**Hand-over after the visit: AC servo motor for feed units**

The customer builds feed units for a large machine-tool maker, which reopens its supply terms every year and can switch to another source at each round. They therefore want a motor that bolts into the existing machines and runs from the box, with no setting by their fitters. They need 20,000 a year.

**Duty.** It is a flange-mounted AC servo motor with built-in position feedback: 4.4 kW, 28.4 N m continuous at 1500 rpm, 71.1 N m peak, 3000 rpm at most. It must creep smoothly in finishing cuts. The amplifier stays: 200 V three-phase, 32.8 A continuous, 84 A for 3 s.

**Shaft loads.** 1470 N radial and 490 N axial at the tip. The bearings should last 10,000 hours under that load at 1500 rpm.

**Fixed interfaces**
- Flange 180 mm square, spigot 114.3 x 3.2 mm, four 13.5 mm holes on a 200 mm circle.
- Shaft end 35 mm, reaching 79 mm from the flange face, with a 10 x 8 x 60 mm key and an M12 thread.
- Some units face an oil-filled gearbox, so a 45 x 62 x 8 mm oil seal must be fittable.
- Power: four-pin MIL-DTL-5015 connector, shell size 22. Feedback: small ten-pin connector, 5 V, RS-485.

**Feedback.** Absolute within one turn, 20 bits.

**Room and mass.** At most 300 mm long with the shaft. Guards run flush with the flange, so only the connectors may stand beyond its square, up to 150 mm above the axis. One fitter lifts it with a strap: 20 kg at most.

**Surroundings.** Coolant and chips, 40 °C air, no fan. The motor sits on a steel plate of about 550 x 550 x 30 mm. IP67 with the plugs on, except at the shaft opening.

**Exchange.** Spigots stick after years in coolant. A fitter must get the motor off with hand tools and put a new one on without matching it to the amplifier.

# The design

**What the shaft end asks of the bearings**

The radial load at the tip sets the front bearing. The oil seal runs on 45 mm, so the bearing behind it also has a 45 mm bore. With the bearing centres 22 and 128 mm behind the flange face, the front one carries 1470 x 207 / 106 = 2,870 N and the rear one 1,400 N.

A light 45 x 75 x 16 bearing, rated at about 21 kN, lasts (21 / 2.87)³ = 392 million turns, or 4,350 hours at 1500 rpm. That fails. A 6209 (45 x 85 x 19, about 31.5 kN) gives 14,700 hours. At the rear a 6206 gives more than 25,000.

The front bearing locates the shaft, between a collar and a circlip inside and a shoulder and a screwed retainer outside. Locating at the rear would put the thrust on the smaller bearing. The rear bearing floats in a steel liner against a 180 N wave washer. With that spring the front bearing sees up to 670 N axially, under a quarter of its radial load, which does not shorten its life.

In the shaft, the tip load bends the 35 mm end most at its shoulder: 1470 N x 76 mm / 4,210 mm³ = 27 MPa. The circlip groove sees 1470 x 91.5 / 7,540 = 18 MPa. Even notch factors of 3 and 5 keep both under 100 MPa; C45 endures about 200 in rotating bending.

**Torque within 180 mm**

The shaft is the rotor; there is no gearing. A stator 165 mm across with a 108 mm bore and a 68 mm stack needs a mean shear at the gap of 28.4 / (2π x 0.054² x 0.068) = 23 kPa, which surface magnets can give.

The peak sets the stack's length. At 65 mm I estimate 73 N m at 84 A, and a loss of 3% to end effects and iron drag would leave 70.8, short of 71.1. At 68 mm the estimate is 73 x 68 / 65 = 76.4 N m.

I choose twelve slots and eight poles, with one coil on each tooth. A distributed winding would span a whole pole, π x 130 / 8 = 51 mm at mid-slot, where a tooth coil spans about 24. Its end turns would hold twice the idle copper and cross one another, which costs length and heat.

Each coil has 20 turns of 2.5 mm wire, and four in series make a phase. At 32.8 A the density is 32.8 / 4.91 = 6.7 A/mm². With about 4.2 m of wire per coil, a phase has 4 x 4.2 x 0.0175 / 4.91 = 0.060 ohm cold.

Twelve slots and eight poles cog every 360 / 24 = 15°. The magnets therefore sit in two rows offset by half of that, 7.5°, so that the main cogging pulses oppose each other.

The neodymium arcs are 7.5 mm thick at the crown, under 0.3 mm of glass tape. The free sizes leave a running gap of 54 - 53.4 = 0.6 mm. At 3000 rpm a 54 g magnet pulls outward with about 260 N, and the tape sees some 33 MPa.

**A frame that grips the stator when hot**

A one-piece cast pot would save a joint. But 1.2° of draft over 95 mm takes 2.0 mm of wall, where the wall round the stator is only 4.6 mm. An extruded 6063 housing has a constant section and is simply sawn and bored. Its eight ribs reach the flange's square and hold the M8 threads for both shields.

Aluminium outgrows the stator by about 0.0019 mm/K. The 0.25 mm shrink fit keeps about 0.09 mm at 105 °C, and 0.03 if tolerances take 0.06. Even then the pressure is about 0.7 MPa, and with a friction of 0.15 the grip is 3.7 kN. Peak torque asks for 71.1 / 0.0825 = 860 N. A radial pin clocks the stator on its way in.

**Getting the heat out without a fan**

The copper loses 3 x 32.8² x 0.060 = 194 W cold and about 270 W at 125 °C. Air round the coils would insulate them, so filled epoxy of 1 W/mK shuts in slots and coil ends and leads their heat to the housing. The flange passes much of it to the machine plate, and fins on the rear shield add surface. I estimate 125 °C in the winding and up to 105 °C at the housing. The insulation is class H.

**Reading the angle to 20 bits**

One count is 1.2 seconds of arc. A disc only 0.02 mm off centre, read at 19 mm radius, errs by 217 seconds. One sensor is therefore not enough: two must read the disc on opposite sides, so that their mean cancels the offset. The board's chips are not drawn.

The disc's hub stands on a shoulder of the shaft and the board on machined posts. The reading gap of 1.75 mm follows from the sizes and may vary from 1.25 to 2.25. The commutation angle is measured on each finished motor and stored on its own board, so any motor suits any amplifier that reads it from there.

**Current from connector to coils**

A moulded PPS ring behind the coils carries thirteen flat copper links, which join the coils in star. Loose wires would have to be routed by hand in 20,000 motors.

Three 6 mm² leads run from the power receptacle to a keyed plug, which enters its socket as the receptacle is lowered. The earth lead has its own screw in the rear shield. Four thin leads plug into the encoder board, with a loop that lets the cover lift away.

**Keeping coolant out**

Five O-rings of 1.5 mm cord lie in grooves 1.15 mm deep, a squeeze of 23%. They seal both housing joints, the encoder cover and both receptacles. The front shield has a 62 mm seat for the oil seal, with a shoulder that stops it short of the circlip.

**How the pieces are made**

- Both shields and the encoder cover are die-cast in A380 with walls of 3 to 5 mm. Thick places are cored, and only seats, joints and holes are machined.
- The stator takes 12 x 136 sheets of 0.5 mm, over 32 million a year. A progressive die stamps and interlocks them.
- Rotor cores are sintered with their keyways and magnet ridges. Links, balance rings and the bearing retainer are stamped. Tooth insulators, the connection board and the dust cap are injection moulded.
- The shaft, bearing liner and disc hub are turned; the shaft's seats are ground.
- Bearings, magnets, tape, resin, code disc, connectors, seals and fasteners are bought.

**Assembly and exchange**

1. Wind the teeth, hook them into a ring, add the connection board and links, and solder.
2. Shrink the ring into the heated housing and pot it.
3. Build the rotor with the front shield on it and guide both in from the front.
4. Screw on the rear shield with its liner, spring and earth lead, then the power receptacle.
5. Fit the disc and board, plug in, and close the cover.

Four M6 threads through the flange take jacking screws that push a stuck spigot out. The encoder can be reached by removing four cover screws. After a change of board or disc the commutation angle must be measured again.

**Check against the brief**

- **Continuous and peak torque:** both to be tested. I estimate 31.2 N m at 32.8 A and 76.4 N m at 84 A with hot magnets. End effects and iron drag take a few per cent of that. The continuous torque can lose nearly 9% and the peak nearly 7% before they fall short of 28.4 and 71.1 N m.
- **3000 rpm:** to be tested. A cold motor generates an estimated 195 V of the available 200, which leaves little torque at top speed, and none if the estimate is 3% low. Unless the buyer confirms that the amplifier can weaken the field, the coils need fewer turns, and each costs 5% of the torque. The test needs a cold motor and the existing amplifier.
- **Smooth creeping:** to be tested.
- **Bearing life:** met for fatigue, at 14,700 hours in the front bearing against 10,000. Grease life is to be tested.
- **Flange, shaft end, oil seal and connectors:** met, all drawn at the brief's sizes, though of the seal only its seat. But under the seal's lip, at up to 7 m/s, the shaft needs about 55 HRC and must be hardened there.
- **Length:** met, 79 + 187 = 266 mm of 300.
- **Height and guards:** met without the machine's own plug. The capped power connector reaches 136 of 150 mm above the axis; only it and the block that carries it leave the flange's square. The plug stands higher, and the buyer must say whether the limit counts it.
- **Mass:** met, about 16.5 kg of 20.
- **Continuous duty in 40 °C air:** to be tested. A housing at 105 °C also needs a hot-surface label.
- **IP67:** to be tested. Without the optional seal, the front bearing's own seal is all that guards the shaft opening.
- **20 bits within one turn:** resolution and accuracy are to be tested, once two sensors that bear the heat are chosen.
- **Exchange without setting:** to be tested. The existing amplifier must read the angle stored in the motor, and its protocol has to come from the buyer.
- **Stuck spigot:** to be tested. The jacking screws are there, but the force that a corroded spigot needs is not known.
- **20,000 a year:** not shown. The tooling suits it, but the stations for 240,000 coils a year must be worked out.

Three more points stay open. No sensor watches the winding temperature, so protection rests on the amplifier's current limit. The coils need a thermistor, unless the buyer shows that the amplifier's trip suffices. The circlip has 0.1 mm of room in its groove, and up to 0.12 more with a narrow bearing, so a rearward thrust above the spring's 180 N may shift the shaft by that much if the light bearing fit slips, on top of the bearing's own play. A fitted shim must take up that room. The encoder tolerates 0.5 mm, but heat and length tolerances, still to be summed, share it. And at 105 °C the front shield outgrows its bearing by about 0.07 mm, against at most 0.038 of interference, so only the retainer's clamping then holds the outer ring; whether it creeps is to be tested. Unless a sum shows that the clamping holds, the seat needs a steel liner like the rear one.

design.py (build123d, millimetres) builds the pieces and their assembly, and ends with product, the parts list, where each made piece names the folder of its shop programs. Its other words: bodies: what moves as one, the first standing still; joins: how the copies of a body hold; joints: a tree, each at 0 in the pose drawn; cables: drawn only; order: each copy with the way it comes from, and how far; show: about six seconds of the product at work; stands: false if it is held, hung or bolted down; mounted: what a wall, door or bench holds; carries: the load of its use; yearly: how many are made in a year; spec: the ratings, loads, sizes and flows of such a product; drives: what moves each axis; tools: tool points with their payload; tolerances: datums, sizes and fits that matter, by piece. Part 1 of 2:

FILE: design.py
"""Flange-mounted AC servo motor: 4.4 kW, 28.4 N m at 1500 rpm, 12 slots, 8 poles, serial optical encoder.

The round pieces have the motor's axis as their z, which runs to the rear, and y up.
A name that ends in _AT is a station: the distance behind the flange face.
"""
import functools
import math
from collections import namedtuple

from build123d import *


# Ratings
VOLTS, WATTS = 200, 4400
TORQUE, PEAK_TORQUE, TOP_RPM = 28.4, 71.1, 3000
RADIAL_LOAD, AXIAL_LOAD = 1470, 490  # N, at the shaft's tip

# Shop allowances
STOCK, DRAFT = 0.6, 1.2  # pressure die castings: on machined faces, and outside
CORE_DRAFT = 3  # where the metal shrinks onto the die
WEB, WALL, RIB = 4, 4, 3  # cast walls
LEAD = 0.5  # lead-in chamfers
SHRINK, SLIP = 0.04, 0.04  # on diameter: added to a shaft that is shrunk in, taken off a sliding one
PITCH = {3: 0.5, 4: 0.7, 5: 0.8, 6: 1.0, 8: 1.25, 12: 1.75}  # ISO coarse threads
TAP_DRILL = {3: 2.5, 4: 3.3, 5: 4.2, 6: 5.0, 8: 6.8, 12: 10.2}
CLEARANCE = {3: 3.4, 4: 4.5, 8: 9.0}
DRILL_POINT = 140
SMALL_THREAD, SMALL_DEPTH = 3, 8  # for the receptacles and the encoder

# Limits of the fits, under and over their nominal sizes
SEAT_N6, JOURNAL_K5 = (-0.038, -0.016), {45: (0.002, 0.013), 30: (0.002, 0.011)}  # ISO 286, for the bearings
CORE_R6 = (0.034, 0.05)  # ISO 286, for the shaft under the cores
WARM_GRIP = (0, 0.02)  # on steel that aluminium or brass must still grip when the motor is hot
SPIGOT_LIMITS, SPIGOT_RUNOUT = (-0.025, 0), 0.04

# Front shield: the standard 180 servo flange, with a 4 1/2 inch spigot and holes for M12
FLANGE, FLANGE_T, FLANGE_CORNER = 180, 18, 30
SPIGOT_D, SPIGOT_H = 114.3, 3.2
MOUNT_CIRCLE, MOUNT_D = 200, 13.5
JACK, JACK_THREAD = (61.5, 82), 6  # jacking threads beside the mounting holes, right through the flange
RELIEF_R, RELIEF_DEPTH = (62, 77), 0.5  # the sunk ring in the mounting face
POCKET_R, POCKET_FLOOR = (38, 51), 7  # the recess inside the spigot
PAD_W, PAD_TOP, PAD_ANGLES = 20, -1, (30, 150, 270)
HUB_FACE, SEAL_D, SEAL_CHAMFER = -2, 62, 1.5  # seat for the optional 45 x 62 x 8 oil seal
SEAL_FLOOR, SEAL_STOP = 7, 59.5  # the seal stops on a shoulder, whose bore passes the spread circlip
CORING, CORING_R, CORING_DEPTH = (-33, 56.5), 83, 14  # a pocket from behind thins each side of the flange: its ends
CORNER_CORES, CORNER_CORE_D = ((61, 60), (67.5, 53), (71.5, 59), (82, 61.5), (82.5, 71.5), (71.5, 82.5)), 5  # pins thin its corners
PAD_CORE, PAD_CORE_R = (4.5, 12), (39, 50.5)  # pockets on both sides of the bearing boss thin the pads
TIE, TIE_THREAD, TIE_DEPTH = (46, 80), 8, 24  # the screws that tie the shields to the housing
NOTCH_W, NOTCH_DEPTH = 18, 12  # for their heads

# Housing
HOUSING_R, HOUSING_L = 87, 95
HOUSING_RIB, HOUSING_EDGE = (36, 54), 0.8  # the flanks of each rib, from the axis
FRONT_BORE, STATOR_D, REAR_BORE = 162, 165, 167
STATOR_FIT = 0.25  # shrunk on at 150 C; a housing at 105 C still grips with 0.1
STATOR_SEAT = STATOR_D - STATOR_FIT
SEAT_LEAD = 2  # the cone that leads the stator in
PIN_D, PIN_L, PIN_AT = 4, 6, 103  # a pin at the seat's mouth runs in one segment's notch and clocks the stator all the way in
REGISTER_L, REGISTER_WALL, REGISTER_PLAY = 5, 3, 0.01  # H6/js6
CORD, GROOVE_DEPTH, GROOVE_W, GROOVE_FROM = 1.5, 1.15, 2.1, 1.5  # O-rings and their grooves: 23% squeeze
FRONT_RING, REAR_RING, COVER_RING, POWER_RING, SIGNAL_RING = 155, 160, 75, 35, 16  # their bores as sold
REAR_AT = FLANGE_T + HOUSING_L

# Bearings: the front one locates the shaft, the rear one floats against a wave washer
Bearing = namedtuple("Bearing", "bore outside width inner_shoulder outer_shoulder ball")
FRONT_BEARING, FRONT_BEARING_AT = Bearing(45, 85, 19, 57, 73, 12.7), 12.5  # 6209
REAR_BEARING, REAR_BEARING_AT = Bearing(30, 62, 16, 40, 52, 9.5), 120  # 6206
FRONT_SEAT = FRONT_BEARING.outside - 0.03  # N6: the shield is warmed to take its bearing
LINER_SEAT, LINER_FIT, LINER_PLAY = 68, 0.09, 0.01  # the rear bearing slides in a steel liner, H6; at 105 C the shield still grips that with 0.035
BOSS_WALL = 5
RETAINER_AT = FRONT_BEARING_AT + FRONT_BEARING.width
RETAINER_T, RETAINER_D = 2.5, (77, 97)
RETAINER_CIRCLE, RETAINER_LUG, RETAINER_ANGLES = 95, 9, (90, 210, 330)
RETAINER_THREAD, RETAINER_DEPTH = 4, 9
RETAINER_GRIP = 0.2  # the outer ring stands proud of its boss by more than its width may lack, so that the retainer clamps it
WAVE_D, WAVE_T = (52.3, 61.6), 0.8
WAVE_FREE, WAVE_H = 4.5, 2.8  # free and fitted height: it presses with 180 N
CLIP_T, CLIP_GROOVE, CLIP_SLOT = 1.75, 42.5, 1.85  # DIN 471 for a 45 shaft
CLIP_B, CLIP_LUG, CLIP_GAP, CLIP_EYE = 4.7, 6.7, 5.6, 2.5

# Stator
SLOTS, BORE_R, STACK_AT = 12, 54, 38
SHEET, LAYERS = 0.5, 136  # the die counts out each stack to its height within 0.3, and 2 is free behind it
STACK = SHEET * LAYERS
TOOTH_W, TOOTH_FROM, TOOTH_TO = 15, 54.5, 73.7
SHOE_W, SHOE_TIP = 23, 1.2
TONGUE_R, TONGUE_D, TONGUE_OUT = 79.4, 2.4, 0.7  # the tongue's middle lies beyond the joint, so that the segments hook into a ring
BACK_NOTCH = (PIN_D + 0.1, 1.8)
INTERLOCKS, INTERLOCK_D, INTERLOCK_H = ((0, 60), (0, 69)), 2, 0.25  # half-sheared pegs, which the die presses into the sheet before
PAPER, CUFF, PAPER_REACH = 0.25, 2.5, (13.6, 19.2)  # a slot liner: how far it stands out of the stack, and reaches along shoe and yoke
SHELL, SHELL_DRAFT = 1.2, 0.5  # the end insulator's wall
ARCH_H, ARCH_CORNER = 5, 2.8
CHEEK_W, CHEEK_H = (TOOTH_W, 32), (9, 17.5)  # its inner and outer wall
WIRE, WIRE_ROOM = 2.5, 2.6  # the copper, and the room that it takes with its enamel
ENAMEL = 0.01
ROWS, ROW_PITCH, LAYER_PITCH = 13, 1.32, 2.24  # the wire moves on by a row at each end of the tooth, and lies in the grooves of the layer below
WINDING = (range(0, 13), range(12, 1, -1), range(2, 13), range(12, 7, -1))  # each layer's rows, left and right of the tooth in turn: 40 passes, 20 turns
CLIMB = 0.8  # at the tooth's ends each layer lies on the one below; the wire that climbs to the next rides so much higher
JOG, JOG_ANGLE = 5.2, 60  # the last lead is bent outward to its hole in the connection board
BEND_R, BEND_GROWTH = 4, 1  # the first layer's corners, and how they grow with each layer

# Connection board: a moulded ring that carries copper links and the socket for the phases
RING_AT, RING_T, RING_R = STACK_AT + STACK + CHEEK_H[1], 1.5, (53.5, 77.5)
LINK_AT, LINK_T, LINK_W = RING_AT + RING_T, 1.5, 4.5
LEAD_EYE, PIN_EYE = (6.4, 2.7), (5.2, 2.2)  # a link's eye and its hole, for a coil's lead and for a pin of the socket
STUB = 0.5  # leads and pins stand out so far for the solder
FEED_AT, FEED_PITCH, FEED_Y, FEED_PIN = LINK_AT + LINK_T, 7, 67.5, 2
FEED_SOCKET, FEED_MOUTH = (22.5, 13, 7.9), 71  # it opens upward, under the connector block
FEED_PLUG, FEED_DEPTH, FEED_FLOOR = (20, 18, 5.2), 11, 1.7

# Potting, cast round a mandrel in the bore
POTTING_AT, POTTING_END = 19, FEED_AT + 1.2
POTTING_R = (RING_R[0] - 1, 76.8, RING_R[1] + 1)  # inside the board, inside the front shield, inside the rear shield

# Rotor: two rows of magnets, offset against cogging
POLES, SKEW, ROW = 8, 7.5, STACK / 2
CORE_R, CORE_SEAT, CORE_HUB = 45.6, 50, 64
RIDGE_W, RIDGE_H = 2, 1.2
MAGNET_H, MAGNET_EDGE, MAGNET_GAP = 7.5, 3, 2.2
SLEEVE_T = 0.3
CORE_KEY_W, CORE_KEY_H, CORE_KEY_L, CORE_KEYWAY, KEY_ROOM = 8, 7, 56, 4, 0.3  # DIN 6885: it clocks both cores and backs their shrink fit
BALANCE_D, BALANCE_T, BALANCE_FIT = 86, 3, 0.09  # tight, since warm brass grows more than the core's hub
BALANCE_CIRCLE, BALANCE_HOLE, BALANCE_HOLES = 75, 4, 12

# Shaft
SHAFT_D, SHAFT_OUT, SHOULDER_AT = 35, 79, -3
COLLAR_D, NECK_D = 55, 38
STUB_D, HUB_SEAT, STUB_END_AT = 13, 10, 158
STUB_FLAT, STUB_FLAT_L = 0.5, 8  # for one of the disc hub's set screws
END_THREAD, END_DEPTH = 12, 25
KEY_W, KEY_H, KEY_L, KEYWAY = 10, 8, 60, 5  # DIN 6885 for a 35 shaft
TAPE_FROM, TAPE_W, TAPE_T = -64, 30, 0.3  # it keeps the key on until the coupling is fitted
KEY_ANGLE = -9

# Rear shield, from its joint face
PLATE_T, EAR_H, BACK, SCALLOP_R = 4, 12, 26, 7.5
FINS, FIN_PITCH = 15, 7
FIN_H, FIN_ROOT, FIN_DRAFT = 7, 3, 4
BOX_W, BOX_L, BOX_TOP = 42, 40, 113  # the connector block
BOX_CHIN, BOX_FOOT = 89, 69  # the ends of its sloping back
BOX_BORE = 34
BOSS_FROM = REAR_BEARING_AT - REAR_AT - 2
SPRING_SEAT = REAR_BEARING_AT - REAR_AT + REAR_BEARING.width + WAVE_H
EARTH, EARTH_FACE, EARTH_THREAD, EARTH_DEPTH = (0, -46), 13, 5, 8
REAR_RIB_R, REAR_RIB_FROM = (36, 45), 15
EAR_CORE, EAR_CORE_D, EAR_CORE_DEPTH = (49.5, 71.5), 4.4, 8  # they thin the roots of the ears
COVER_SEAT, SEAT_R = 37, (35.5, 41)
POST_R, POST_D, POST_TOP, POST_ANGLES = 28.5, 7, 48, (30, 150, 270)  # they carry the encoder board
DOWEL_D, DOWEL_L, DOWEL_IN, DOWEL_POST, DOWEL_ANGLES = 2, 6, 4, 5, (0, 180)  # they centre it on the axis, one way round

# Encoder and its cover
COVER_AT = REAR_AT + COVER_SEAT
COVER_L, COVER_WALL, COVER_FLANGE, COVER_EDGE = 37, 3, 5, 5
COVER_CIRCLE, COVER_EAR, COVER_THREAD, COVER_DEPTH = 92, 11, 4, 8
COVER_ANGLES = (45, 135, 225, 305)  # one ear is out of step, so that the cover fits one way only
COVER_PAD_W, COVER_PAD_TOP, COVER_PORT, SIGNAL_FROM = 28, 43.5, 16, 19.5  # the pad for the receptacle
PAD_ROOT, PAD_DEPTH = 13, 6.5
HUB_D, HUB_L, HUB_PILOT, HUB_PLAY = 22, 9, 16, 0.02
HUB_SCREW, HUB_SCREW_ANGLES = 5, (90, 210)  # the first bears on the shaft's flat
DISC_D, DISC_T, TRACK_R = 44, 1, 19
BOARD_D, BOARD_T, BOARD_HOLE, DOWEL_HOLE = 67, 1.6, 3.2, 2.1
BOARD_AT = REAR_AT + POST_TOP
SENSOR_H, READING_GAP = 1, 1.75  # with the hub on the shaft's shoulder; the sensors read from 1.25 to 2.25
HUB_AT = BOARD_AT - SENSOR_H - READING_GAP - DISC_T - HUB_L
SOCKET, SOCKET_PITCH, SOCKET_Y = (12, 9.4, 6.4), 2, -6  # Molex DuraClik, 4 ways

# Receptacles, and the cap on the one for power
Receptacle = namedtuple("Receptacle", "flange thick screws thread height barrel barrel_l")
POWER = Receptacle(40.5, 2.5, 31.75, 34.9, 21.5, 31.5, 7)  # MIL-DTL-5015 shell 22, thread 1 3/8-18 UNEF
SIGNAL = Receptacle(25.4, 2, 18.3, 18, 16, 15, 6)  # ten pins
POWER_RECESS, SIGNAL_RECESS = POWER_RING + 2 * CORD + 0.2, SIGNAL_RING + 2 * CORD + 0.2  # for their O-rings
POWER_AT = REAR_AT + BOX_L / 2
POWER_KEY = 90  # pins A to D run clockwise from the key, seen from the plug, so it stands between the red and the green lead
POWER_PIN, SIGNAL_PIN = 5.5, 4.6  # half the side of the pins' square, and the radius of their ring
CAP_L, CAP_LIP, CAP_LIP_T = 15, 40, 1.2
CAP_WALL, CAP_PLAY = 1, 0.1  # its skirt clears the thread
CAP_RIBS, CAP_RIB_D, CAP_RIB_FROM, CAP_GRIP = 4, 2, 5, 0.4  # low ribs grip it, well below the stiff lid

# Labels
Label = namedtuple("Label", "across along corner station")
NAMEPLATE, SERIAL_LABEL = Label(25, 35, 1, 69), Label(26, 13.5, 2, 37)
LABEL_T = 0.15

FAR = FLANGE * 0.7  # a radius beyond the corners
MIN = (Align.CENTER, Align.CENTER, Align.MIN)
MAX = (Align.CENTER, Align.CENTER, Align.MAX)


def tan(degrees):
    return math.tan(math.radians(degrees))


def polar(radius, degrees):
    return radius * math.cos(math.radians(degrees)), radius * math.sin(math.radians(degrees))


def turned_by(point, degrees):
    (c, s), (x, y) = polar(1, degrees), point
    return x * c - y * s, x * s + y * c


def four(point):
    return [turned_by(point, a) for a in (0, 90, 180, 270)]


def square(side):
    return four((side / 2, side / 2))


FRONT_TIES, REAR_TIES = four((-TIE[0], TIE[1])), four(TIE)
MOUNT_HOLES = four(polar(MOUNT_CIRCLE / 2, 45))
RETAINER_SCREWS = [polar(RETAINER_CIRCLE / 2, a) for a in RETAINER_ANGLES]
COVER_SCREWS = [polar(COVER_CIRCLE / 2, a) for a in COVER_ANGLES]
POSTS = [polar(POST_R, a) for a in POST_ANGLES]
DOWELS = [polar(POST_R, a) for a in DOWEL_ANGLES]

# Where the wire passes along the tooth, in the order of winding: layer, across the tooth, along it
PASSES = [(layer, (-1) ** (row + layer + 1) * (TOOTH_W / 2 + PAPER + WIRE_ROOM / 2 + layer * LAYER_PITCH), TOOTH_TO - PAPER - WIRE_ROOM / 2 - (ROWS - 1 - row) * ROW_PITCH)
          for layer, rows in enumerate(WINDING) for row in rows]
COIL_START, LAST_PASS = PASSES[0][1:], PASSES[-1][1:]
COIL_END = tuple(v * (1 + JOG / math.hypot(*LAST_PASS)) for v in LAST_PASS)
TOOTH_PITCH = 360 / SLOTS
STATOR_ANGLE = math.degrees(math.atan2(*COIL_END))  # it brings one coil's end to the top, under the connector block
TEETH = [STATOR_ANGLE + TOOTH_PITCH * k for k in range(SLOTS)]
PIN_ANGLE = STATOR_ANGLE - 90
# The shrink fit stretches the housing. That is drawn unstretched, and the teeth so much further in
TOOTH_PLACES = [Rotation(0, 0, a) * Pos(0, -STATOR_FIT / 3) for a in TEETH]


def section(points, plane=Plane.XZ):
    """A half section from its corners (radius, z); a third number rounds that corner."""
    with BuildSketch(plane) as sketch:
        Polygon(*[p[:2] for p in points], align=None)
        for x, y, radius in (p for p in points if len(p) == 3):
            fillet(sketch.vertices().sort_by_distance((x, y, 0))[0], radius)
    return sketch.sketch


def corners_on(sketch, radius):
    """Where lugs meet a circle of this radius."""
    return [v for v in sketch.vertices() if abs(math.hypot(v.X, v.Y) - radius) < 0.01 and abs(v.Y) > 1]


def drill_depth(thread, depth):
    return depth + 3 * PITCH[thread]


@functools.cache
def tapped(thread, depth):
    """The room of a blind tapped hole, from z = 0 down: thread, tap drill and its point."""
    r, deep = TAP_DRILL[thread] / 2, drill_depth(thread, depth)
    with BuildPart() as hole:
        revolve(section([(0, 0), (thread / 2, 0), (thread / 2, -depth), (r, -depth), (r, -deep), (0, -deep - r / tan(DRILL_POINT / 2))]), Axis.Z)
    return hole.part


def facing_front(points, z):
    return [Location((x, y, z), (180, 0, 0)) for x, y in points]


def facing_rear(points, z):
    return [Location((x, y, z)) for x, y in points]


def facing_up(points, y, z):
    return [Location((u, y, z + v), (-90, 0, 0)) for u, v in points]


def register(bore, face, way):
    """The outline of a register with its O-ring groove and lead-in, from the joint face to its tip."""
    r = (bore - REGISTER_PLAY) / 2
    steps = [(r, 0), (r, GROOVE_FROM), (bore / 2 - GROOVE_DEPTH, GROOVE_FROM), (bore / 2 - GROOVE_DEPTH, GROOVE_FROM + GROOVE_W),
             (r, GROOVE_FROM + GROOVE_W), (r, REGISTER_L - LEAD), (r - LEAD, REGISTER_L)]
    return [(x, face + way * z) for x, z in steps]


# ---------------------------------------------------------------- front shield

FRONT_PARTING = FLANGE_T + STOCK
FRONT_BOSS_R = FRONT_BEARING.outside / 2 + BOSS_WALL
FRONT_BOSS_END = RETAINER_AT - RETAINER_GRIP
FRONT_ROOM_R = FRONT_BORE / 2 - REGISTER_WALL
FRONT_FLOOR = POCKET_FLOOR + WEB


def front_shield_section():
    """The round middle of the casting: along its front to the bore, and back out along its rear."""
    stock, lean, out = STOCK, tan(CORE_DRAFT), tan(DRAFT)
    rim, boss_end, shoulder = FLANGE_T + REGISTER_L + stock, FRONT_BOSS_END + stock, FRONT_BEARING_AT - stock - 1
    seal_r, seat_r, register_r, spigot_r = SEAL_D / 2 - stock, FRONT_SEAT / 2 - stock, FRONT_BORE / 2 + stock, SPIGOT_D / 2 + stock
    shoulder_r, stop_r = FRONT_BEARING.outer_shoulder / 2, SEAL_STOP / 2 - stock
    relief = [(RELIEF_R[1] + 0.5, -stock), (RELIEF_R[1] - 0.4, RELIEF_DEPTH), (RELIEF_R[0] + 0.4, RELIEF_DEPTH), (RELIEF_R[0] - 0.5, -stock)]
    spigot = [(spigot_r, -stock), (spigot_r - 0.2, -SPIGOT_H), (POCKET_R[1], -SPIGOT_H, 0.8)]
    pocket = [(POCKET_R[1] - 10 * lean, POCKET_FLOOR, 2), (POCKET_R[0] + 9 * lean, POCKET_FLOOR, 2), (POCKET_R[0], HUB_FACE, 0.8)]
    seal_seat = [(seal_r + 0.3, HUB_FACE), (seal_r - 0.2, SEAL_FLOOR - stock), (stop_r + 0.2, SEAL_FLOOR - stock), (stop_r - 0.2, shoulder)]
    bearing_seat = [(shoulder_r, shoulder, 1.5), (shoulder_r + 1, FRONT_BEARING_AT + stock), (seat_r - 0.5, FRONT_BEARING_AT + stock)]
    boss = [(seat_r + 0.3, boss_end), (FRONT_BOSS_R - 20 * out, boss_end), (FRONT_BOSS_R, FRONT_FLOOR, 1.5)]
    web = [(POCKET_R[1] + WEB, FRONT_FLOOR, 2), (POCKET_R[1] + WEB + 3, RELIEF_DEPTH + WEB, 2), (FRONT_ROOM_R - 19 * tan(2.5), RELIEF_DEPTH + WEB, 2)]
    ring = [(FRONT_ROOM_R, rim), (register_r - 0.2, rim), (register_r, FRONT_PARTING), (register_r + 1, FRONT_PARTING), (register_r + 1, -stock)]
    return section(relief + spigot + pocket + seal_seat + bearing_seat + boss + web + ring)


@functools.cache
def front_shield_casting():
    with BuildPart() as casting:
        with BuildSketch(Plane.XY.offset(FRONT_PARTING)):
            RectangleRounded(FLANGE, FLANGE, FLANGE_CORNER)
            Circle(FRONT_BORE / 2 - 1, mode=Mode.SUBTRACT)
        extrude(amount=-FRONT_PARTING - STOCK, taper=DRAFT)
        revolve(front_shield_section(), Axis.Z)
        # three pads across the pocket, and at the back the lugs for the retainer's screws
        with BuildSketch(Plane.XY.offset(POCKET_FLOOR + 1)):
            with Locations(*[Rotation(0, 0, a) * Pos(sum(POCKET_R) / 2, 0) for a in PAD_ANGLES]):
                Rectangle(POCKET_R[1] - POCKET_R[0] + 7, PAD_W)
        extrude(amount=PAD_TOP - POCKET_FLOOR - 1, taper=CORE_DRAFT)
        with BuildSketch(Plane.XY.offset(FRONT_FLOOR - 1)):
            with Locations(*RETAINER_SCREWS):
                Circle(RETAINER_LUG / 2)
        extrude(amount=FRONT_BOSS_END + STOCK - FRONT_FLOOR + 1, taper=DRAFT)
        with BuildSketch(Plane.XY.offset(WEB)):  # ribs
            with PolarLocations((POCKET_R[1] + FRONT_ROOM_R) / 2 + 1.5, SLOTS, 180 / SLOTS):
                Rectangle(FRONT_ROOM_R - POCKET_R[1], RIB + 0.6)
        extrude(amount=FRONT_FLOOR - WEB - 0.5, taper=CORE_DRAFT)
        # notches for the screw heads, and cored mounting holes
        with BuildSketch(Plane.XY.offset(-STOCK)):
            with Locations(*[Rotation(0, 0, a) * Pos(-TIE[0], TIE[1] + NOTCH_W / 2) for a in (0, 90, 180, 270)]):
                SlotCenterToCenter(NOTCH_W, NOTCH_W + 0.4, rotation=90)
        extrude(amount=NOTCH_DEPTH + STOCK, taper=2, mode=Mode.SUBTRACT)
        with Locations(*facing_rear(MOUNT_HOLES, -STOCK)):
            Cone(MOUNT_D / 2 - 0.25, MOUNT_D / 2 - 0.7, FRONT_PARTING + STOCK, align=MIN, mode=Mode.SUBTRACT)
        # rim and pads are cored from behind
        with BuildSketch(Plane.XY.offset(FRONT_PARTING)) as pockets:
            with Locations(*[Rotation(0, 0, a) * Pos(CORING[0], FLANGE / 2 - RIB) for a in (0, 90, 180, 270)]):
                Rectangle(CORING[1] - CORING[0], FLANGE / 4, align=(Align.MIN, Align.MAX))
            Circle(CORING_R, mode=Mode.SUBTRACT)
            fillet(pockets.vertices(), 1.5)
            for places, d in (*[(four(p), CORNER_CORE_D) for p in CORNER_CORES], (four(JACK), TAP_DRILL[JACK_THREAD])):
                with Locations(*places):
                    Circle(d / 2)
        extrude(amount=-CORING_DEPTH - STOCK, taper=CORE_DRAFT, mode=Mode.SUBTRACT)
        with BuildSketch(Plane.XY.offset(FRONT_BEARING_AT + STOCK)):
            for r in PAD_CORE_R:
                with PolarLocations(r, len(PAD_ANGLES), PAD_ANGLES[0]):
                    RectangleRounded(*PAD_CORE, 2)
        extrude(amount=PAD_TOP + WEB - FRONT_BEARING_AT - STOCK, taper=CORE_DRAFT, mode=Mode.SUBTRACT)
    return casting.part


def make_front_shield():
    seat_r, seal_r, spigot_r, clear = FRONT_SEAT / 2, SEAL_D / 2, SPIGOT_D / 2, RETAINER_AT + 5
    face = [(FAR, 0), (spigot_r, 0), (spigot_r, LEAD - SPIGOT_H), (spigot_r - LEAD, -SPIGOT_H), (spigot_r - LEAD, -5), (FAR, -5)]
    back = [(FAR, FLANGE_T), *register(FRONT_BORE, FLANGE_T, 1), (FRONT_ROOM_R - 2, FLANGE_T + REGISTER_L), (FRONT_ROOM_R - 2, clear), (FAR, clear)]
    seats = [(0, HUB_FACE), (seal_r + SEAL_CHAMFER, HUB_FACE), (seal_r, HUB_FACE + SEAL_CHAMFER), (seal_r, SEAL_FLOOR), (SEAL_STOP / 2, SEAL_FLOOR),
             (SEAL_STOP / 2, FRONT_BEARING_AT), (seat_r, FRONT_BEARING_AT), (seat_r, FRONT_BOSS_END - LEAD), (seat_r + LEAD, FRONT_BOSS_END),
             (RELIEF_R[0], FRONT_BOSS_END), (RELIEF_R[0], clear), (0, clear)]
    with BuildPart() as shield:
        add(front_shield_casting())
        for turned_away in (face, back, seats):
            revolve(section(turned_away), Axis.Z, mode=Mode.SUBTRACT)
        with Locations(*MOUNT_HOLES):
            Cylinder(MOUNT_D / 2, FLANGE_T, align=MIN, mode=Mode.SUBTRACT)
        with Locations(*FRONT_TIES):
            Cylinder(CLEARANCE[TIE_THREAD] / 2, FLANGE_T, align=MIN, mode=Mode.SUBTRACT)
        with Locations(*four(JACK)):
            Cylinder(JACK_THREAD / 2, FLANGE_T, align=MIN, mode=Mode.SUBTRACT)
        with Locations(*facing_rear(RETAINER_SCREWS, FRONT_BOSS_END)):
            add(tapped(RETAINER_THREAD, RETAINER_DEPTH), mode=Mode.SUBTRACT)
    return shield.part


def make_retainer():
    with BuildPart() as retainer:
        with BuildSketch() as flat:
            Circle(RETAINER_D[1] / 2)
            with Locations(*RETAINER_SCREWS):
                Circle(RETAINER_LUG / 2 + 1.6)
            fillet(corners_on(flat, RETAINER_D[1] / 2), 3)
            Circle(RETAINER_D[0] / 2, mode=Mode.SUBTRACT)
            with Locations(*RETAINER_SCREWS):
                Circle(CLEARANCE[RETAINER_THREAD] / 2, mode=Mode.SUBTRACT)
        extrude(amount=RETAINER_T)
    return retainer.part


# ---------------------------------------------------------------- housing

def rib_places():
    middle = sum(HOUSING_RIB) / 2
    return [Rotation(0, 0, a) * Pos(s * middle, 0) for a in (0, 90) for s in (-1, 1)]


def housing_outline():
    with BuildSketch() as outline:
        Circle(HOUSING_R)
        with Locations(*rib_places()):
            Rectangle(HOUSING_RIB[1] - HOUSING_RIB[0], FLANGE)
        fillet([v for v in outline.vertices() if min(abs(v.X), abs(v.Y)) > 1], HOUSING_EDGE)
    return outline.sketch


HOUSING_BORE = [(REAR_BORE / 2 + LEAD, HOUSING_L), (REAR_BORE / 2, HOUSING_L - 2 * LEAD), (REAR_BORE / 2, HOUSING_L - REGISTER_L),
                (STATOR_SEAT / 2, HOUSING_L - REGISTER_L - SEAT_LEAD), (STATOR_SEAT / 2, STACK_AT - FLANGE_T), (FRONT_BORE / 2, STACK_AT - FLANGE_T),
                (FRONT_BORE / 2, 2 * LEAD), (FRONT_BORE / 2 + LEAD, 0)]
PIN_PLACE = Rotation(0, 0, PIN_ANGLE) * Location((HOUSING_R - PIN_L - 0.1, 0, PIN_AT), (0, 90, 0))


def make_housing():
    with BuildPart() as housing:
        extrude(housing_outline(), amount=HOUSING_L)
        revolve(section([(0, 0), (0, HOUSING_L), *HOUSING_BORE]), Axis.Z, mode=Mode.SUBTRACT)
        with Locations(*facing_front(FRONT_TIES, 0), *facing_rear(REAR_TIES, HOUSING_L)):
            add(tapped(TIE_THREAD, TIE_DEPTH), mode=Mode.SUBTRACT)
        with Locations(Pos(0, 0, -FLANGE_T) * PIN_PLACE):
            Cylinder(PIN_D / 2, 2 * PIN_L, align=MIN, mode=Mode.SUBTRACT)
    return housing.part


# ---------------------------------------------------------------- rear shield

REAR_ROOM_R = REAR_BORE / 2 - REGISTER_WALL
REAR_BOSS_R = LINER_SEAT / 2 + BOSS_WALL
ENCODER_FLOOR = SPRING_SEAT + WALL
REAR_PARTING = Plane.XY.offset(-STOCK)


def seat_outline():
    """The face that the encoder cover and its seat share: a ring with four ears."""
    with BuildSketch() as outline:
        Circle(SEAT_R[1])
        with Locations(*[Rotation(0, 0, a) * Pos(COVER_CIRCLE / 2 - COVER_EAR / 2, 0) for a in COVER_ANGLES]):
            SlotCenterToCenter(COVER_EAR, COVER_EAR)
        fillet(corners_on(outline, SEAT_R[1]), 2)
    return outline.sketch


def fin():
    root, tip = FIN_ROOT / 2, FIN_ROOT / 2 - FIN_H * tan(FIN_DRAFT)
    flank = [(root + 1, BACK - 1), (root + 1, BACK), (root, BACK, 0.8), (tip, BACK + FIN_H, 0.6)]
    with BuildPart() as part:
        extrude(section([*flank, *[(-y, *rest) for y, *rest in reversed(flank)]], Plane.YZ), amount=FLANGE / 2, both=True)
    return part.part


@functools.cache
def rear_room():
    """The hollow for the coil ends and the connection board, round the bearing boss."""
    lean, rim, floor = tan(2), -REGISTER_L - STOCK, BACK - WALL
    with BuildPart() as room:
        revolve(section([(0, rim), (REAR_ROOM_R, rim), (REAR_ROOM_R - (floor - rim) * lean, floor, 2), (0, floor)]), Axis.Z)
    return room.part


def chin(foot, z, top):
    """What lies under the sloping back of the connector block."""
    return section([(foot, z), (top, BOX_L), (BOX_FOOT - 10, BOX_L), (BOX_FOOT - 10, z)], Plane.YZ)


def connector_block():
    with BuildPart() as block:
        with BuildSketch(REAR_PARTING):
            with Locations((0, BOX_TOP + STOCK + BOX_L * tan(DRAFT))):
                RectangleRounded(BOX_W, BOX_TOP - BOX_FOOT + 4, 1.5, align=(Align.CENTER, Align.MAX))
        extrude(amount=BOX_L + STOCK, taper=DRAFT)
        extrude(chin(BOX_FOOT, BACK, BOX_CHIN), amount=BOX_W, both=True, mode=Mode.SUBTRACT)
    return block.part


@functools.cache
def box_room():
    """The hollow of the connector block, which opens into the rear shield for the leads."""
    top, deep = BOX_TOP + 2, BOX_TOP + 2 - BOX_FOOT - WALL
    slope = (BOX_CHIN - BOX_FOOT) / (BOX_L - BACK)
    inset = WALL * math.hypot(1, slope)
    with BuildPart() as room:
        with BuildSketch(Plane((0, top, BOX_L / 2), x_dir=(1, 0, 0), z_dir=(0, -1, 0))):
            RectangleRounded(BOX_BORE, BOX_BORE, BOX_BORE / 2 - 1.2)
        extrude(amount=deep, taper=1.4)
        extrude(chin(BOX_FOOT + inset - 5 * slope, BACK - 5, BOX_CHIN + inset), amount=BOX_W, both=True, mode=Mode.SUBTRACT)
    return room.part


@functools.cache
def rear_shield_casting():
    lean, out, rim, floor = tan(CORE_DRAFT), tan(DRAFT), -REGISTER_L - STOCK, BACK - WALL
    tips, seat_r, register_r, seat_top = BACK + FIN_H, LINER_SEAT / 2 - STOCK, REAR_BORE / 2 + STOCK, COVER_SEAT + STOCK
    body = [(0, rim), (register_r - 0.2, rim), (register_r, -STOCK), (HOUSING_R, -STOCK), (HOUSING_R - (BACK + STOCK) * out, BACK), (0, BACK)]
    fin_band = [(SEAT_R[1] - 2, 0), (HOUSING_R - 0.1, 0), (HOUSING_R - 0.1 - tips * out, tips + 1), (SEAT_R[1] - 2, tips + 1)]
    encoder_room = [(0, ENCODER_FLOOR), (SEAT_R[0] - 8 * lean, ENCODER_FLOOR, 0.6), (SEAT_R[0], seat_top), (0, seat_top)]
    bore = [(0, BOSS_FROM - STOCK), (seat_r + 0.2, BOSS_FROM - STOCK), (seat_r - 0.4, SPRING_SEAT - STOCK),
            (STUB_D / 2 - 0.1, SPRING_SEAT - STOCK), (STUB_D / 2 - 0.4, ENCODER_FLOOR), (0, ENCODER_FLOOR)]
    with BuildPart() as casting:
        # fins, cut to the round of the body
        with GridLocations(0, FIN_PITCH, 1, FINS):
            add(fin())
        with BuildSketch(Plane.XY.offset(BACK)):  # no fin grazes the cover's seat
            Rectangle(SEAT_R[1] - 4, 2 * SEAT_R[1] + FIN_PITCH + 2)
        extrude(amount=FIN_H + 1, taper=-FIN_DRAFT, mode=Mode.SUBTRACT)
        revolve(section(fin_band), Axis.Z, mode=Mode.INTERSECT)
        revolve(section(body), Axis.Z)
        # the plate that closes the housing's ribs, and the four ears for the screws
        with BuildSketch(REAR_PARTING):
            RectangleRounded(FLANGE, 2 * HOUSING_RIB[1], HOUSING_EDGE)
            with Locations(*[Rotation(0, 0, a) * Pos(-sum(HOUSING_RIB) / 2, FLANGE / 2 - 15) for a in (0, 180)]):
                RectangleRounded(HOUSING_RIB[1] - HOUSING_RIB[0], 30, HOUSING_EDGE)
        extrude(amount=PLATE_T + STOCK, taper=DRAFT)
        with BuildSketch(REAR_PARTING):
            with Locations(*[Rotation(0, 0, a) * Pos(sum(HOUSING_RIB) / 2, FLANGE / 2 - 15) for a in (0, 90, 180, 270)]):
                RectangleRounded(HOUSING_RIB[1] - HOUSING_RIB[0], 30, HOUSING_EDGE)
        extrude(amount=EAR_H + STOCK, taper=DRAFT)
        with Locations(*facing_rear(REAR_TIES, EAR_H)):
            Cone(SCALLOP_R, SCALLOP_R + 25 * tan(2), 25, align=MIN, mode=Mode.SUBTRACT)
            Cone(CLEARANCE[TIE_THREAD] / 2 - 0.9, CLEARANCE[TIE_THREAD] / 2 - 0.3, EAR_H + STOCK, align=MAX, mode=Mode.SUBTRACT)
        add(connector_block())
        # seat of the encoder cover and the encoder's posts
        extrude(Pos(0, 0, seat_top) * seat_outline(), amount=BACK - 1 - seat_top, taper=-2)
        revolve(section(encoder_room), Axis.Z, mode=Mode.SUBTRACT)
        for places, d in ((POSTS, POST_D), (DOWELS, DOWEL_POST)):
            with Locations(*facing_rear(places, ENCODER_FLOOR)):
                Cone(d / 2 + (POST_TOP - ENCODER_FLOOR) * tan(2), d / 2, POST_TOP + STOCK - ENCODER_FLOOR, align=MIN)
        with Locations(*facing_rear(COVER_SCREWS, seat_top)):
            Cone(TAP_DRILL[COVER_THREAD] / 2 - 0.4, TAP_DRILL[COVER_THREAD] / 2 - 0.1, COVER_DEPTH, align=MAX, mode=Mode.SUBTRACT)
        add(rear_room(), mode=Mode.SUBTRACT)
        add(box_room(), mode=Mode.SUBTRACT)
        # bearing boss with its ribs, and the earth boss
        revolve(section([(0, BOSS_FROM - STOCK), (REAR_BOSS_R - 18 * out, BOSS_FROM - STOCK), (REAR_BOSS_R, floor), (0, floor)]), Axis.Z)
        with BuildSketch(Plane.XY.offset(floor)):
            with PolarLocations(sum(REAR_RIB_R) / 2, 6, 30):
                Rectangle(REAR_RIB_R[1] - REAR_RIB_R[0], RIB + 0.6)
        extrude(amount=REAR_RIB_FROM - floor, taper=CORE_DRAFT)
        with Locations((*EARTH, EARTH_FACE)):
            Cone(EARTH_THREAD, EARTH_THREAD + 0.4, floor - EARTH_FACE, align=MIN)
            Cone(TAP_DRILL[EARTH_THREAD] / 2 - 0.1, TAP_DRILL[EARTH_THREAD] / 2 - 0.6, EARTH_DEPTH + 2, align=MIN, mode=Mode.SUBTRACT)
        # thick places are cored out
        with Locations(*facing_rear(four(EAR_CORE), -STOCK)):
            Cone(EAR_CORE_D / 2, EAR_CORE_D / 2 - EAR_CORE_DEPTH * lean, EAR_CORE_DEPTH, align=MIN, mode=Mode.SUBTRACT)
        with Locations(*facing_rear([polar(SEAT_R[1] + 2, a) for a in COVER_ANGLES], floor)):
            Cone(3.2, 2.8, 2.5, align=MIN, mode=Mode.SUBTRACT)
        revolve(section(bore), Axis.Z, mode=Mode.SUBTRACT)
    return casting.part


REAR_FACE_CUT = [(FAR, 0), *register(REAR_BORE, 0, -1)]
REAR_SEAT_CUT = [(LINER_SEAT / 2 + LEAD, BOSS_FROM), (LINER_SEAT / 2, BOSS_FROM + LEAD), (LINER_SEAT / 2, SPRING_SEAT),
                 (STUB_D / 2 + 0.5, SPRING_SEAT), (STUB_D / 2 + 0.5, ENCODER_FLOOR)]


def make_rear_shield():
    with BuildPart() as shield:
        add(rear_shield_casting())
        revolve(section([*REAR_FACE_CUT, (REAR_ROOM_R - 2, -REGISTER_L), (REAR_ROOM_R - 2, -10), (FAR, -10)]), Axis.Z, mode=Mode.SUBTRACT)
        revolve(section([(0, 0), (REAR_BOSS_R + 1, 0), (REAR_BOSS_R + 1, BOSS_FROM), *REAR_SEAT_CUT, (0, ENCODER_FLOOR)]), Axis.Z, mode=Mode.SUBTRACT)
        with BuildSketch(Plane.XY.offset(COVER_SEAT)):
            Circle(COVER_CIRCLE / 2 + COVER_EAR)
            with Locations(*POSTS, *DOWELS):
                Circle(POST_D / 2 + 1, mode=Mode.SUBTRACT)
        extrude(amount=2, mode=Mode.SUBTRACT)
        with BuildSketch(Plane.XY.offset(COVER_SEAT)):  # groove for the cover's O-ring
            Circle((COVER_RING + CORD + GROOVE_W) / 2)
            Circle((COVER_RING + CORD - GROOVE_W) / 2, mode=Mode.SUBTRACT)
        extrude(amount=-GROOVE_DEPTH, mode=Mode.SUBTRACT)
        with Locations((0, 0, POST_TOP)):
            Cylinder(SEAT_R[0], 2, align=MIN, mode=Mode.SUBTRACT)
        with Locations(*facing_up([(0, 0)], BOX_TOP, BOX_L / 2)):
            Box(BOX_W + 4, BOX_L + 4, 4, align=MIN, mode=Mode.SUBTRACT)
            Cylinder(POWER_RECESS / 2, GROOVE_DEPTH, align=MAX, mode=Mode.SUBTRACT)
        with Locations(*REAR_TIES):
            Cylinder(CLEARANCE[TIE_THREAD] / 2, EAR_H, align=MIN, mode=Mode.SUBTRACT)
        with Locations(*facing_rear(COVER_SCREWS, COVER_SEAT)):
            add(tapped(COVER_THREAD, COVER_DEPTH), mode=Mode.SUBTRACT)
        with Locations(*facing_rear(POSTS, POST_TOP), *facing_up(square(POWER.screws), BOX_TOP, BOX_L / 2)):
            add(tapped(SMALL_THREAD, SMALL_DEPTH), mode=Mode.SUBTRACT)
        with Locations(*facing_front([EARTH], EARTH_FACE)):
            add(tapped(EARTH_THREAD, EARTH_DEPTH), mode=Mode.SUBTRACT)
        with Locations(*facing_rear(DOWELS, POST_TOP)):
            Cylinder(DOWEL_D / 2, DOWEL_L, align=MAX, mode=Mode.SUBTRACT)
    return shield.part


LINER_L, LINER_R = SPRING_SEAT - BOSS_FROM, ((REAR_BEARING.outside + LINER_PLAY) / 2, (LINER_SEAT + LINER_FIT) / 2)


def make_bearing_liner():
    """It is shrunk into the rear shield, and its bore is honed to size there."""
    bore, outside = LINER_R
    with BuildPart() as liner:
        revolve(section([(bore + LEAD, 0), (outside, 0), (outside, LINER_L - LEAD), (outside - LEAD, LINER_L), (bore, LINER_L), (bore, LEAD)]), Axis.Z)
    return liner.part


# ---------------------------------------------------------------- stator

HALF_TOOTH = 180 / SLOTS
SHOE_Y = math.sqrt(BORE_R**2 - (SHOE_W / 2) ** 2)
LEAD_END = FEED_AT + STUB - STACK_AT
# The slot's wall under its liner: along the shoe, the tooth and the yoke
SLOT_WALL = [(PAPER_REACH[0], TOOTH_FROM - (TOOTH_FROM - SHOE_Y - SHOE_TIP) * (2 * PAPER_REACH[0] - TOOTH_W) / (SHOE_W - TOOTH_W)),
             (TOOTH_W / 2, TOOTH_FROM), (TOOTH_W / 2, TOOTH_TO), (PAPER_REACH[1], TOOTH_TO)]
CHEEK_Y = ((BORE_R, BORE_R + 1), (TOOTH_TO, TOOTH_TO + SHELL))


def tooth_outline():
    """One T-shaped segment; its tongue hooks into the next one's groove, and the notch in its back can run on the housing's pin."""
    with BuildSketch() as outline:
        Polygon((0, 0), polar(FAR, 90 - HALF_TOOTH), polar(FAR, 90 + HALF_TOOTH), align=None)
        Circle(STATOR_D / 2, mode=Mode.INTERSECT)
        Circle(BORE_R, mode=Mode.SUBTRACT)
        slot = [(TOOTH_W / 2, TOOTH_TO), (TOOTH_W / 2, TOOTH_FROM), (SHOE_W / 2, SHOE_Y + SHOE_TIP), (SHOE_W / 2, 0), (BORE_R, 0), (BORE_R, TOOTH_TO)]
        Polygon(*slot, align=None, mode=Mode.SUBTRACT)
        Polygon(*[(-x, y) for x, y in reversed(slot)], align=None, mode=Mode.SUBTRACT)
        with Locations(turned_by((TONGUE_R, TONGUE_OUT), 90 + HALF_TOOTH)):
            Circle(TONGUE_D / 2)
        with Locations(turned_by((TONGUE_R, TONGUE_OUT), 90 - HALF_TOOTH)):
            Circle((TONGUE_D + SLIP) / 2, mode=Mode.SUBTRACT)
        with Locations((0, STATOR_D / 2)):
            RectangleRounded(BACK_NOTCH[0], 2 * BACK_NOTCH[1], 0.3, mode=Mode.SUBTRACT)
    return outline.sketch


def make_stator_lamination():
    with BuildPart() as lamination:
        extrude(tooth_outline(), amount=SHEET)
        with Locations(*INTERLOCKS):
            Cylinder(INTERLOCK_D / 2, SHEET + INTERLOCK_H, align=MIN)
            Cylinder(INTERLOCK_D / 2, INTERLOCK_H, align=MIN, mode=Mode.SUBTRACT)
    return lamination.part


def make_slot_liner():
    """One unbroken sheet for each side of a tooth, from the stack's middle; its cuffs lap both end insulators."""
    shoe, foot, root, yoke = SLOT_WALL
    shifts = ((0, PAPER), (PAPER, PAPER), (PAPER, -PAPER), (0, -PAPER))
    with BuildPart() as liner:
        with BuildSketch():
            Polygon(yoke, root, foot, shoe, *[(x + u, y + v) for (x, y), (u, v) in zip(SLOT_WALL, shifts)], align=None)
        extrude(amount=STACK / 2 + CUFF, both=True)
    return liner.part


def make_insulator():
    """The cap on one end of a tooth, between the liners' cuffs: a hollow arch for the coil's ends, and its two walls."""
    inner, outer = CHEEK_Y[0][1], CHEEK_Y[1][0]
    with BuildPart() as insulator:
        with BuildSketch():
            with Locations((0, (inner + outer) / 2)):
                Rectangle(TOOTH_W, outer - inner + 1)
        extrude(amount=ARCH_H, taper=SHELL_DRAFT)
        fillet(insulator.edges().group_by(Axis.Z)[-1].filter_by(Axis.Y), ARCH_CORNER)
        for (y0, y1), width, high in zip(CHEEK_Y, CHEEK_W, CHEEK_H):
            with BuildSketch():
                with Locations((0, (y0 + y1) / 2)):
                    Rectangle(width, y1 - y0)
            extrude(amount=high, taper=SHELL_DRAFT)
        with BuildPart(mode=Mode.SUBTRACT) as hollow:
            with BuildSketch():
                with Locations((0, (inner + outer) / 2)):
                    Rectangle(TOOTH_W - 2 * SHELL, outer - inner - 0.4)
            extrude(amount=ARCH_H - SHELL, taper=2 * SHELL_DRAFT)
            fillet(hollow.edges().group_by(Axis.Z)[-1].filter_by(Axis.Y), ARCH_CORNER - SHELL)
    return insulator.part


def coil_straights():
    """The wire's straights from lead to lead, with z from the stack's front. It steps to its next row in one corner at each end of the tooth."""
    top, straights = LEAD_END, []
    for k, ((layer, x0, y0), (next_layer, x1, y1)) in enumerate(zip(PASSES, PASSES[1:])):
        out = ARCH_H + WIRE / 2 + layer * WIRE_ROOM + (next_layer - layer) * CLIMB
        end, y, z = (1, max(y0, y1), STACK + out) if k % 2 else (-1, min(y0, y1), -out)
        r0, r1 = (end * (BEND_R + n * BEND_GROWTH) for n in (layer, next_layer))
        straights += [((x0, y0, top), (x0, y0, z - r0)), ((x0 - r0, y, z), (x1 + r1, y, z))]
        top = z - r1
    cut, up = BEND_R * tan(JOG_ANGLE / 2), Vector(0, 0, 1)
    upper = Vector(*COIL_END, RING_AT - STACK_AT - cut)
    lower = Vector(*LAST_PASS, upper.Z - JOG / tan(JOG_ANGLE))
    slant = (upper - lower).normalized()
    straights += [((*LAST_PASS, top), lower - up * cut), (lower + slant * cut, upper - slant * cut), (upper + up * cut, (*COIL_END, LEAD_END))]
    return [(Vector(a), Vector(b)) for a, b in straights]


def make_coil():
    straights = coil_straights()
    with BuildPart() as coil:
        with BuildLine() as wire:
            for (a, b), (c, d) in zip(straights, straights[1:]):
                Line(a, b)
                ahead, onward = (b - a).normalized(), (d - c).normalized()
                step, radius = (c - b).dot(ahead.cross(onward)), (c - b).dot(ahead)
                if abs(step) < 0.001:
                    TangentArc(b, c, tangent=ahead)
                else:
                    helix = [b + ahead * v + onward * (radius - u) + ahead.cross(onward) * step * turn / 90 for turn in range(0, 91, 15) for u, v in [polar(radius, turn)]]
                    Spline(helix, tangents=(ahead, onward), tangent_scalars=(1, 1))
            Line(*straights[-1])
        with BuildSketch(Plane.XY.offset(LEAD_END)):
            with Locations(COIL_START):
                Circle(WIRE / 2 + ENAMEL)
        sweep(path=wire.line)
    return coil.part


# Each phase is fed at the end of one of the three top coils. A link leads from a coil's start to the end of the
# third coil on, and the starts of the last three meet in the star.
COIL_LEADS = [turned_by(lead, a) for a in TEETH for lead in (COIL_START, COIL_END)]
FEEDS = [(k * FEED_PITCH, FEED_Y) for k in (-1, 0, 1)]  # U, V, W: this sequence turns the shaft anticlockwise, seen from its tip
START_R, END_R, FEED_R = (math.hypot(*p) for p in (COIL_START, COIL_END, FEEDS[0]))
START_ANGLE, FEED_ANGLE = (math.degrees(math.atan2(y, x)) for x, y in (turned_by(COIL_START, STATOR_ANGLE), FEEDS[0]))
COIL_SPAN, PHASE_SPAN = 90 + 3 * TOOTH_PITCH - START_ANGLE, 90 + TOOTH_PITCH - FEED_ANGLE
LINK_MIDDLE = Pos(0, 0, LINK_AT + LINK_T / 2)
COIL_LINKS = [Location((0, 0, LINK_AT), (0, 0, START_ANGLE + COIL_SPAN / 2 + k * TOOTH_PITCH)) for k in range(-1, SLOTS - 4)]
STAR_LINK = Location((0, 0, LINK_AT), (0, 0, START_ANGLE - 3 * TOOTH_PITCH))
PHASE_LINKS = [LINK_MIDDLE * Rotation(0, flip, 0) * Location((0, 0, -LINK_T / 2), (0, 0, FEED_ANGLE + PHASE_SPAN / 2)) for flip in (0, 180)]


def make_connection_board():
    with BuildPart() as board:
        with BuildSketch():
            Circle(RING_R[1])
            Circle(RING_R[0], mode=Mode.SUBTRACT)
            for places, d in ((COIL_LEADS, LEAD_EYE[1]), (FEEDS, FEED_PIN + 1.5)):
                with Locations(*places):
                    Circle(d / 2, mode=Mode.SUBTRACT)
        extrude(amount=RING_T)
    return board.part


def link(way, eyes):
    """A flat copper bar along a line or through the three points of an arc, with its eyes (place, sizes)."""
    with BuildPart() as bar:
        with BuildSketch() as flat:
            SlotArc(Edge.make_three_point_arc(*way) if len(way) == 3 else Edge.make_line(*way), LINK_W)
            for place, (outside, _) in eyes:
                with Locations(place):
                    Circle(outside / 2)
            for place, (_, hole) in eyes:
                with Locations(place):
                    Circle(hole / 2, mode=Mode.SUBTRACT)
        extrude(amount=LINK_T)
    return bar.part


def spiral(inner, outer, span):
    return [polar(inner, -span / 2), ((inner + outer) / 2, 0), polar(outer, span / 2)]


def make_coil_link():
    way = spiral(START_R, END_R, COIL_SPAN)
    return link(way, [(way[0], LEAD_EYE), (way[2], LEAD_EYE)])


def make_star_link():
    way = spiral(START_R, START_R, 2 * TOOTH_PITCH)
    return link(way, [(place, LEAD_EYE) for place in way])


def make_phase_link():
    way = spiral(FEED_R, END_R, PHASE_SPAN)
    return link(way, [(way[0], PIN_EYE), (way[2], LEAD_EYE)])


def make_middle_link():
    way = [FEEDS[1], (0, END_R)]
    return link(way, list(zip(way, (PIN_EYE, LEAD_EYE))))

def feed_plug_body(play=0):
    """With its key along one edge."""
    wide, long, thick = FEED_PLUG
    with BuildPart() as body:
        with BuildSketch(Plane.XZ.offset(FEED_DEPTH - FEED_MOUTH)) as nose:
            with Locations((0, FEED_FLOOR + thick / 2)):
                Rectangle(wide + play, thick + play)
            chamfer(nose.vertices().group_by(Axis.X)[0], 1.5)
        extrude(amount=-long)
    return body.part


def make_phase_socket():
    with BuildPart() as socket:
        with Locations((0, FEED_MOUTH)):
            Box(*FEED_SOCKET, align=(Align.CENTER, Align.MAX, Align.MIN))
        add(feed_plug_body(SLIP), mode=Mode.SUBTRACT)
        with Locations(*FEEDS):
            Cylinder(FEED_PIN / 2, LINK_T + STUB, align=MAX)
    return socket.part


def make_phase_plug():
    with BuildPart() as plug:
        add(feed_plug_body())
        chamfer(plug.faces().sort_by(Axis.Y)[0].edges(), LEAD)
    return plug.part


def make_potting():
    """It fills the slots and shuts in the coils' ends, the board and its links. What runs between the wires isn't drawn"""
    inside, front, rear = POTTING_R
    step, end = FLANGE_T + REGISTER_L + 1, STACK_AT + STACK
    coil_front = STACK_AT - ARCH_H - len(WINDING) * WIRE_ROOM
    side = [SLOT_WALL[1], SLOT_WALL[0], (PAPER_REACH[0] + 0.2, SLOT_WALL[0][1] + PAPER), (PAPER_REACH[1] + 0.1, TOOTH_TO)]
    with BuildPart() as tooth:
        with BuildSketch(Plane.XY.offset(coil_front)):
            Polygon(*side, *[(-x, y) for x, y in reversed(side)], align=None)
        extrude(amount=RING_AT - coil_front)
        for (y0, y1), width, high in zip(((BORE_R - 1, TOOTH_FROM + 1), CHEEK_Y[1]), CHEEK_W, CHEEK_H):
            with Locations((0, (y0 + y1) / 2, STACK_AT + STACK / 2)):
                Box(width + 0.4, y1 - y0, STACK + 2 * high)
        with Locations((0, 0, STACK_AT)):
            add(extrude(tooth_outline(), amount=STACK, mode=Mode.PRIVATE))
    with BuildPart() as potting:
        revolve(section([(BORE_R, POTTING_AT), (front, POTTING_AT), (front, step), (FRONT_BORE / 2, step), (FRONT_BORE / 2, STACK_AT), (front, STACK_AT), (front, end),
                         (rear, end), (rear, POTTING_END), (inside, POTTING_END), (inside, end + CHEEK_H[0] + 3), (BORE_R, end + CHEEK_H[0] + 1)]), Axis.Z)
        with Locations(*TOOTH_PLACES):
            add(tooth.part, mode=Mode.SUBTRACT)
        with BuildSketch(Plane.XY.offset(RING_AT)):
            Circle(RING_R[1])
            Circle(RING_R[0], mode=Mode.SUBTRACT)
        extrude(amount=RING_T, mode=Mode.SUBTRACT)
        for places, bar in ((COIL_LINKS, make_coil_link()), ([STAR_LINK], make_star_link()), (PHASE_LINKS, make_phase_link()), ([Pos(0, 0, LINK_AT)], make_middle_link())):
            with Locations(*places):
                add(bar, mode=Mode.SUBTRACT)
        with Locations(*facing_rear(COIL_LEADS + FEEDS, LINK_AT)):
            Cylinder(LEAD_EYE[1] / 2 + 0.3, LINK_T + STUB, align=MIN, mode=Mode.SUBTRACT)
        with Locations((0, FEED_MOUTH, FEED_AT)):
            Box(*FEED_SOCKET, align=(Align.CENTER, Align.MAX, Align.MIN), mode=Mode.SUBTRACT)
    return potting.part


# ---------------------------------------------------------------- rotor

CORE_END_AT = STACK_AT + STACK + BALANCE_T
CLIP_AT = FRONT_BEARING_AT - CLIP_T
BEARING_FIT = 0.01  # k5 journals
ROOT = 0.5  # radius at the shoulders
FRONT_JOURNAL, REAR_JOURNAL = FRONT_BEARING.bore + BEARING_FIT, REAR_BEARING.bore + BEARING_FIT
SEAL_JOURNAL, CORE_JOURNAL, HUB_JOURNAL = FRONT_BEARING.bore - SLIP, CORE_SEAT + SHRINK, HUB_SEAT - HUB_PLAY
COLLAR_END_AT, STUB_AT = STACK_AT - BALANCE_T, REAR_BEARING_AT + REAR_BEARING.width
SHAFT_FRONT = [
    (SHAFT_D / 2 - 1, -SHAFT_OUT), (SHAFT_D / 2, 1 - SHAFT_OUT), (SHAFT_D / 2, SHOULDER_AT, 1.6),
    (FRONT_BEARING.bore / 2 - 1.5, SHOULDER_AT), (SEAL_JOURNAL / 2, SHOULDER_AT + 1.5), (SEAL_JOURNAL / 2, FRONT_BEARING_AT - CLIP_SLOT),
    (CLIP_GROOVE / 2, FRONT_BEARING_AT - CLIP_SLOT), (CLIP_GROOVE / 2, FRONT_BEARING_AT),
    (FRONT_JOURNAL / 2, FRONT_BEARING_AT), (FRONT_JOURNAL / 2, RETAINER_AT, ROOT), (COLLAR_D / 2, RETAINER_AT)]
SHAFT_REAR = [
    (COLLAR_D / 2, COLLAR_END_AT), (CORE_JOURNAL / 2, COLLAR_END_AT, ROOT), (CORE_JOURNAL / 2, CORE_END_AT), (CORE_SEAT / 2 - LEAD, CORE_END_AT + 2),
    (NECK_D / 2, CORE_END_AT + 2, 1.6), (NECK_D / 2, REAR_BEARING_AT),
    (REAR_JOURNAL / 2, REAR_BEARING_AT, ROOT), (REAR_JOURNAL / 2, STUB_AT - 1), (REAR_BEARING.bore / 2 - LEAD, STUB_AT),
    (STUB_D / 2, STUB_AT, 1), (STUB_D / 2, HUB_AT),
    (HUB_JOURNAL / 2, HUB_AT, ROOT), (HUB_JOURNAL / 2, STUB_END_AT - LEAD), (HUB_SEAT / 2 - LEAD, STUB_END_AT)]
END_CHAMFER, CENTRE_DEPTH = 13.2, 3  # the two centres that it is ground between
KEY_FLOOR, CORE_KEY_FLOOR = SHAFT_D / 2 - KEYWAY, CORE_SEAT / 2 - CORE_KEYWAY
MIDDLE_AT = STACK_AT + ROW


def key_outline():
    """The key in plan, on the keyway's floor: round at the inner end, square at the shaft's tip."""
    with BuildSketch(Plane((0, KEY_FLOOR, -SHAFT_OUT), x_dir=(0, 0, 1), z_dir=(0, 1, 0))) as outline:
        Rectangle(KEY_L - KEY_W / 2, KEY_W, align=(Align.MIN, Align.CENTER))
        with Locations((KEY_L - KEY_W / 2, 0)):
            Circle(KEY_W / 2)
    return outline.sketch


def core_key_outline():
    with BuildSketch(Plane((0, CORE_KEY_FLOOR, MIDDLE_AT), x_dir=(0, 0, 1), z_dir=(0, 1, 0))) as outline:
        SlotOverall(CORE_KEY_L, CORE_KEY_W)
    return outline.sketch


def make_shaft():
    with BuildPart() as shaft:
        revolve(section([(0, -SHAFT_OUT), *SHAFT_FRONT, *SHAFT_REAR, (0, STUB_END_AT)]), Axis.Z)
        with Locations(*facing_front([(0, 0)], -SHAFT_OUT)):
            add(tapped(END_THREAD, END_DEPTH), mode=Mode.SUBTRACT)
            Cone(0, END_CHAMFER / 2, END_CHAMFER / 2, align=MAX, mode=Mode.SUBTRACT)
        with Locations((0, 0, STUB_END_AT)):
            Cone(0, CENTRE_DEPTH * tan(30), CENTRE_DEPTH, align=MAX, mode=Mode.SUBTRACT)
        extrude(key_outline(), amount=KEY_H, mode=Mode.SUBTRACT)
        extrude(core_key_outline(), amount=CORE_KEY_H, mode=Mode.SUBTRACT)
        with Locations((0, HUB_SEAT / 2 - STUB_FLAT, STUB_END_AT)):
            Box(HUB_SEAT, HUB_SEAT, STUB_FLAT_L, align=(Align.CENTER, Align.MIN, Align.MAX), mode=Mode.SUBTRACT)
    return shaft.part


def make_key():
    with BuildPart() as key:
        extrude(key_outline(), amount=KEY_H)
        chamfer(key.faces().sort_by(Axis.Y)[-1].edges(), 0.4)
    return key.part


def make_core_key():
    with BuildPart() as key:
        extrude(core_key_outline(), amount=CORE_KEY_H)
        chamfer(key.faces().sort_by(Axis.Y)[-1].edges(), 0.4)
    return key.part
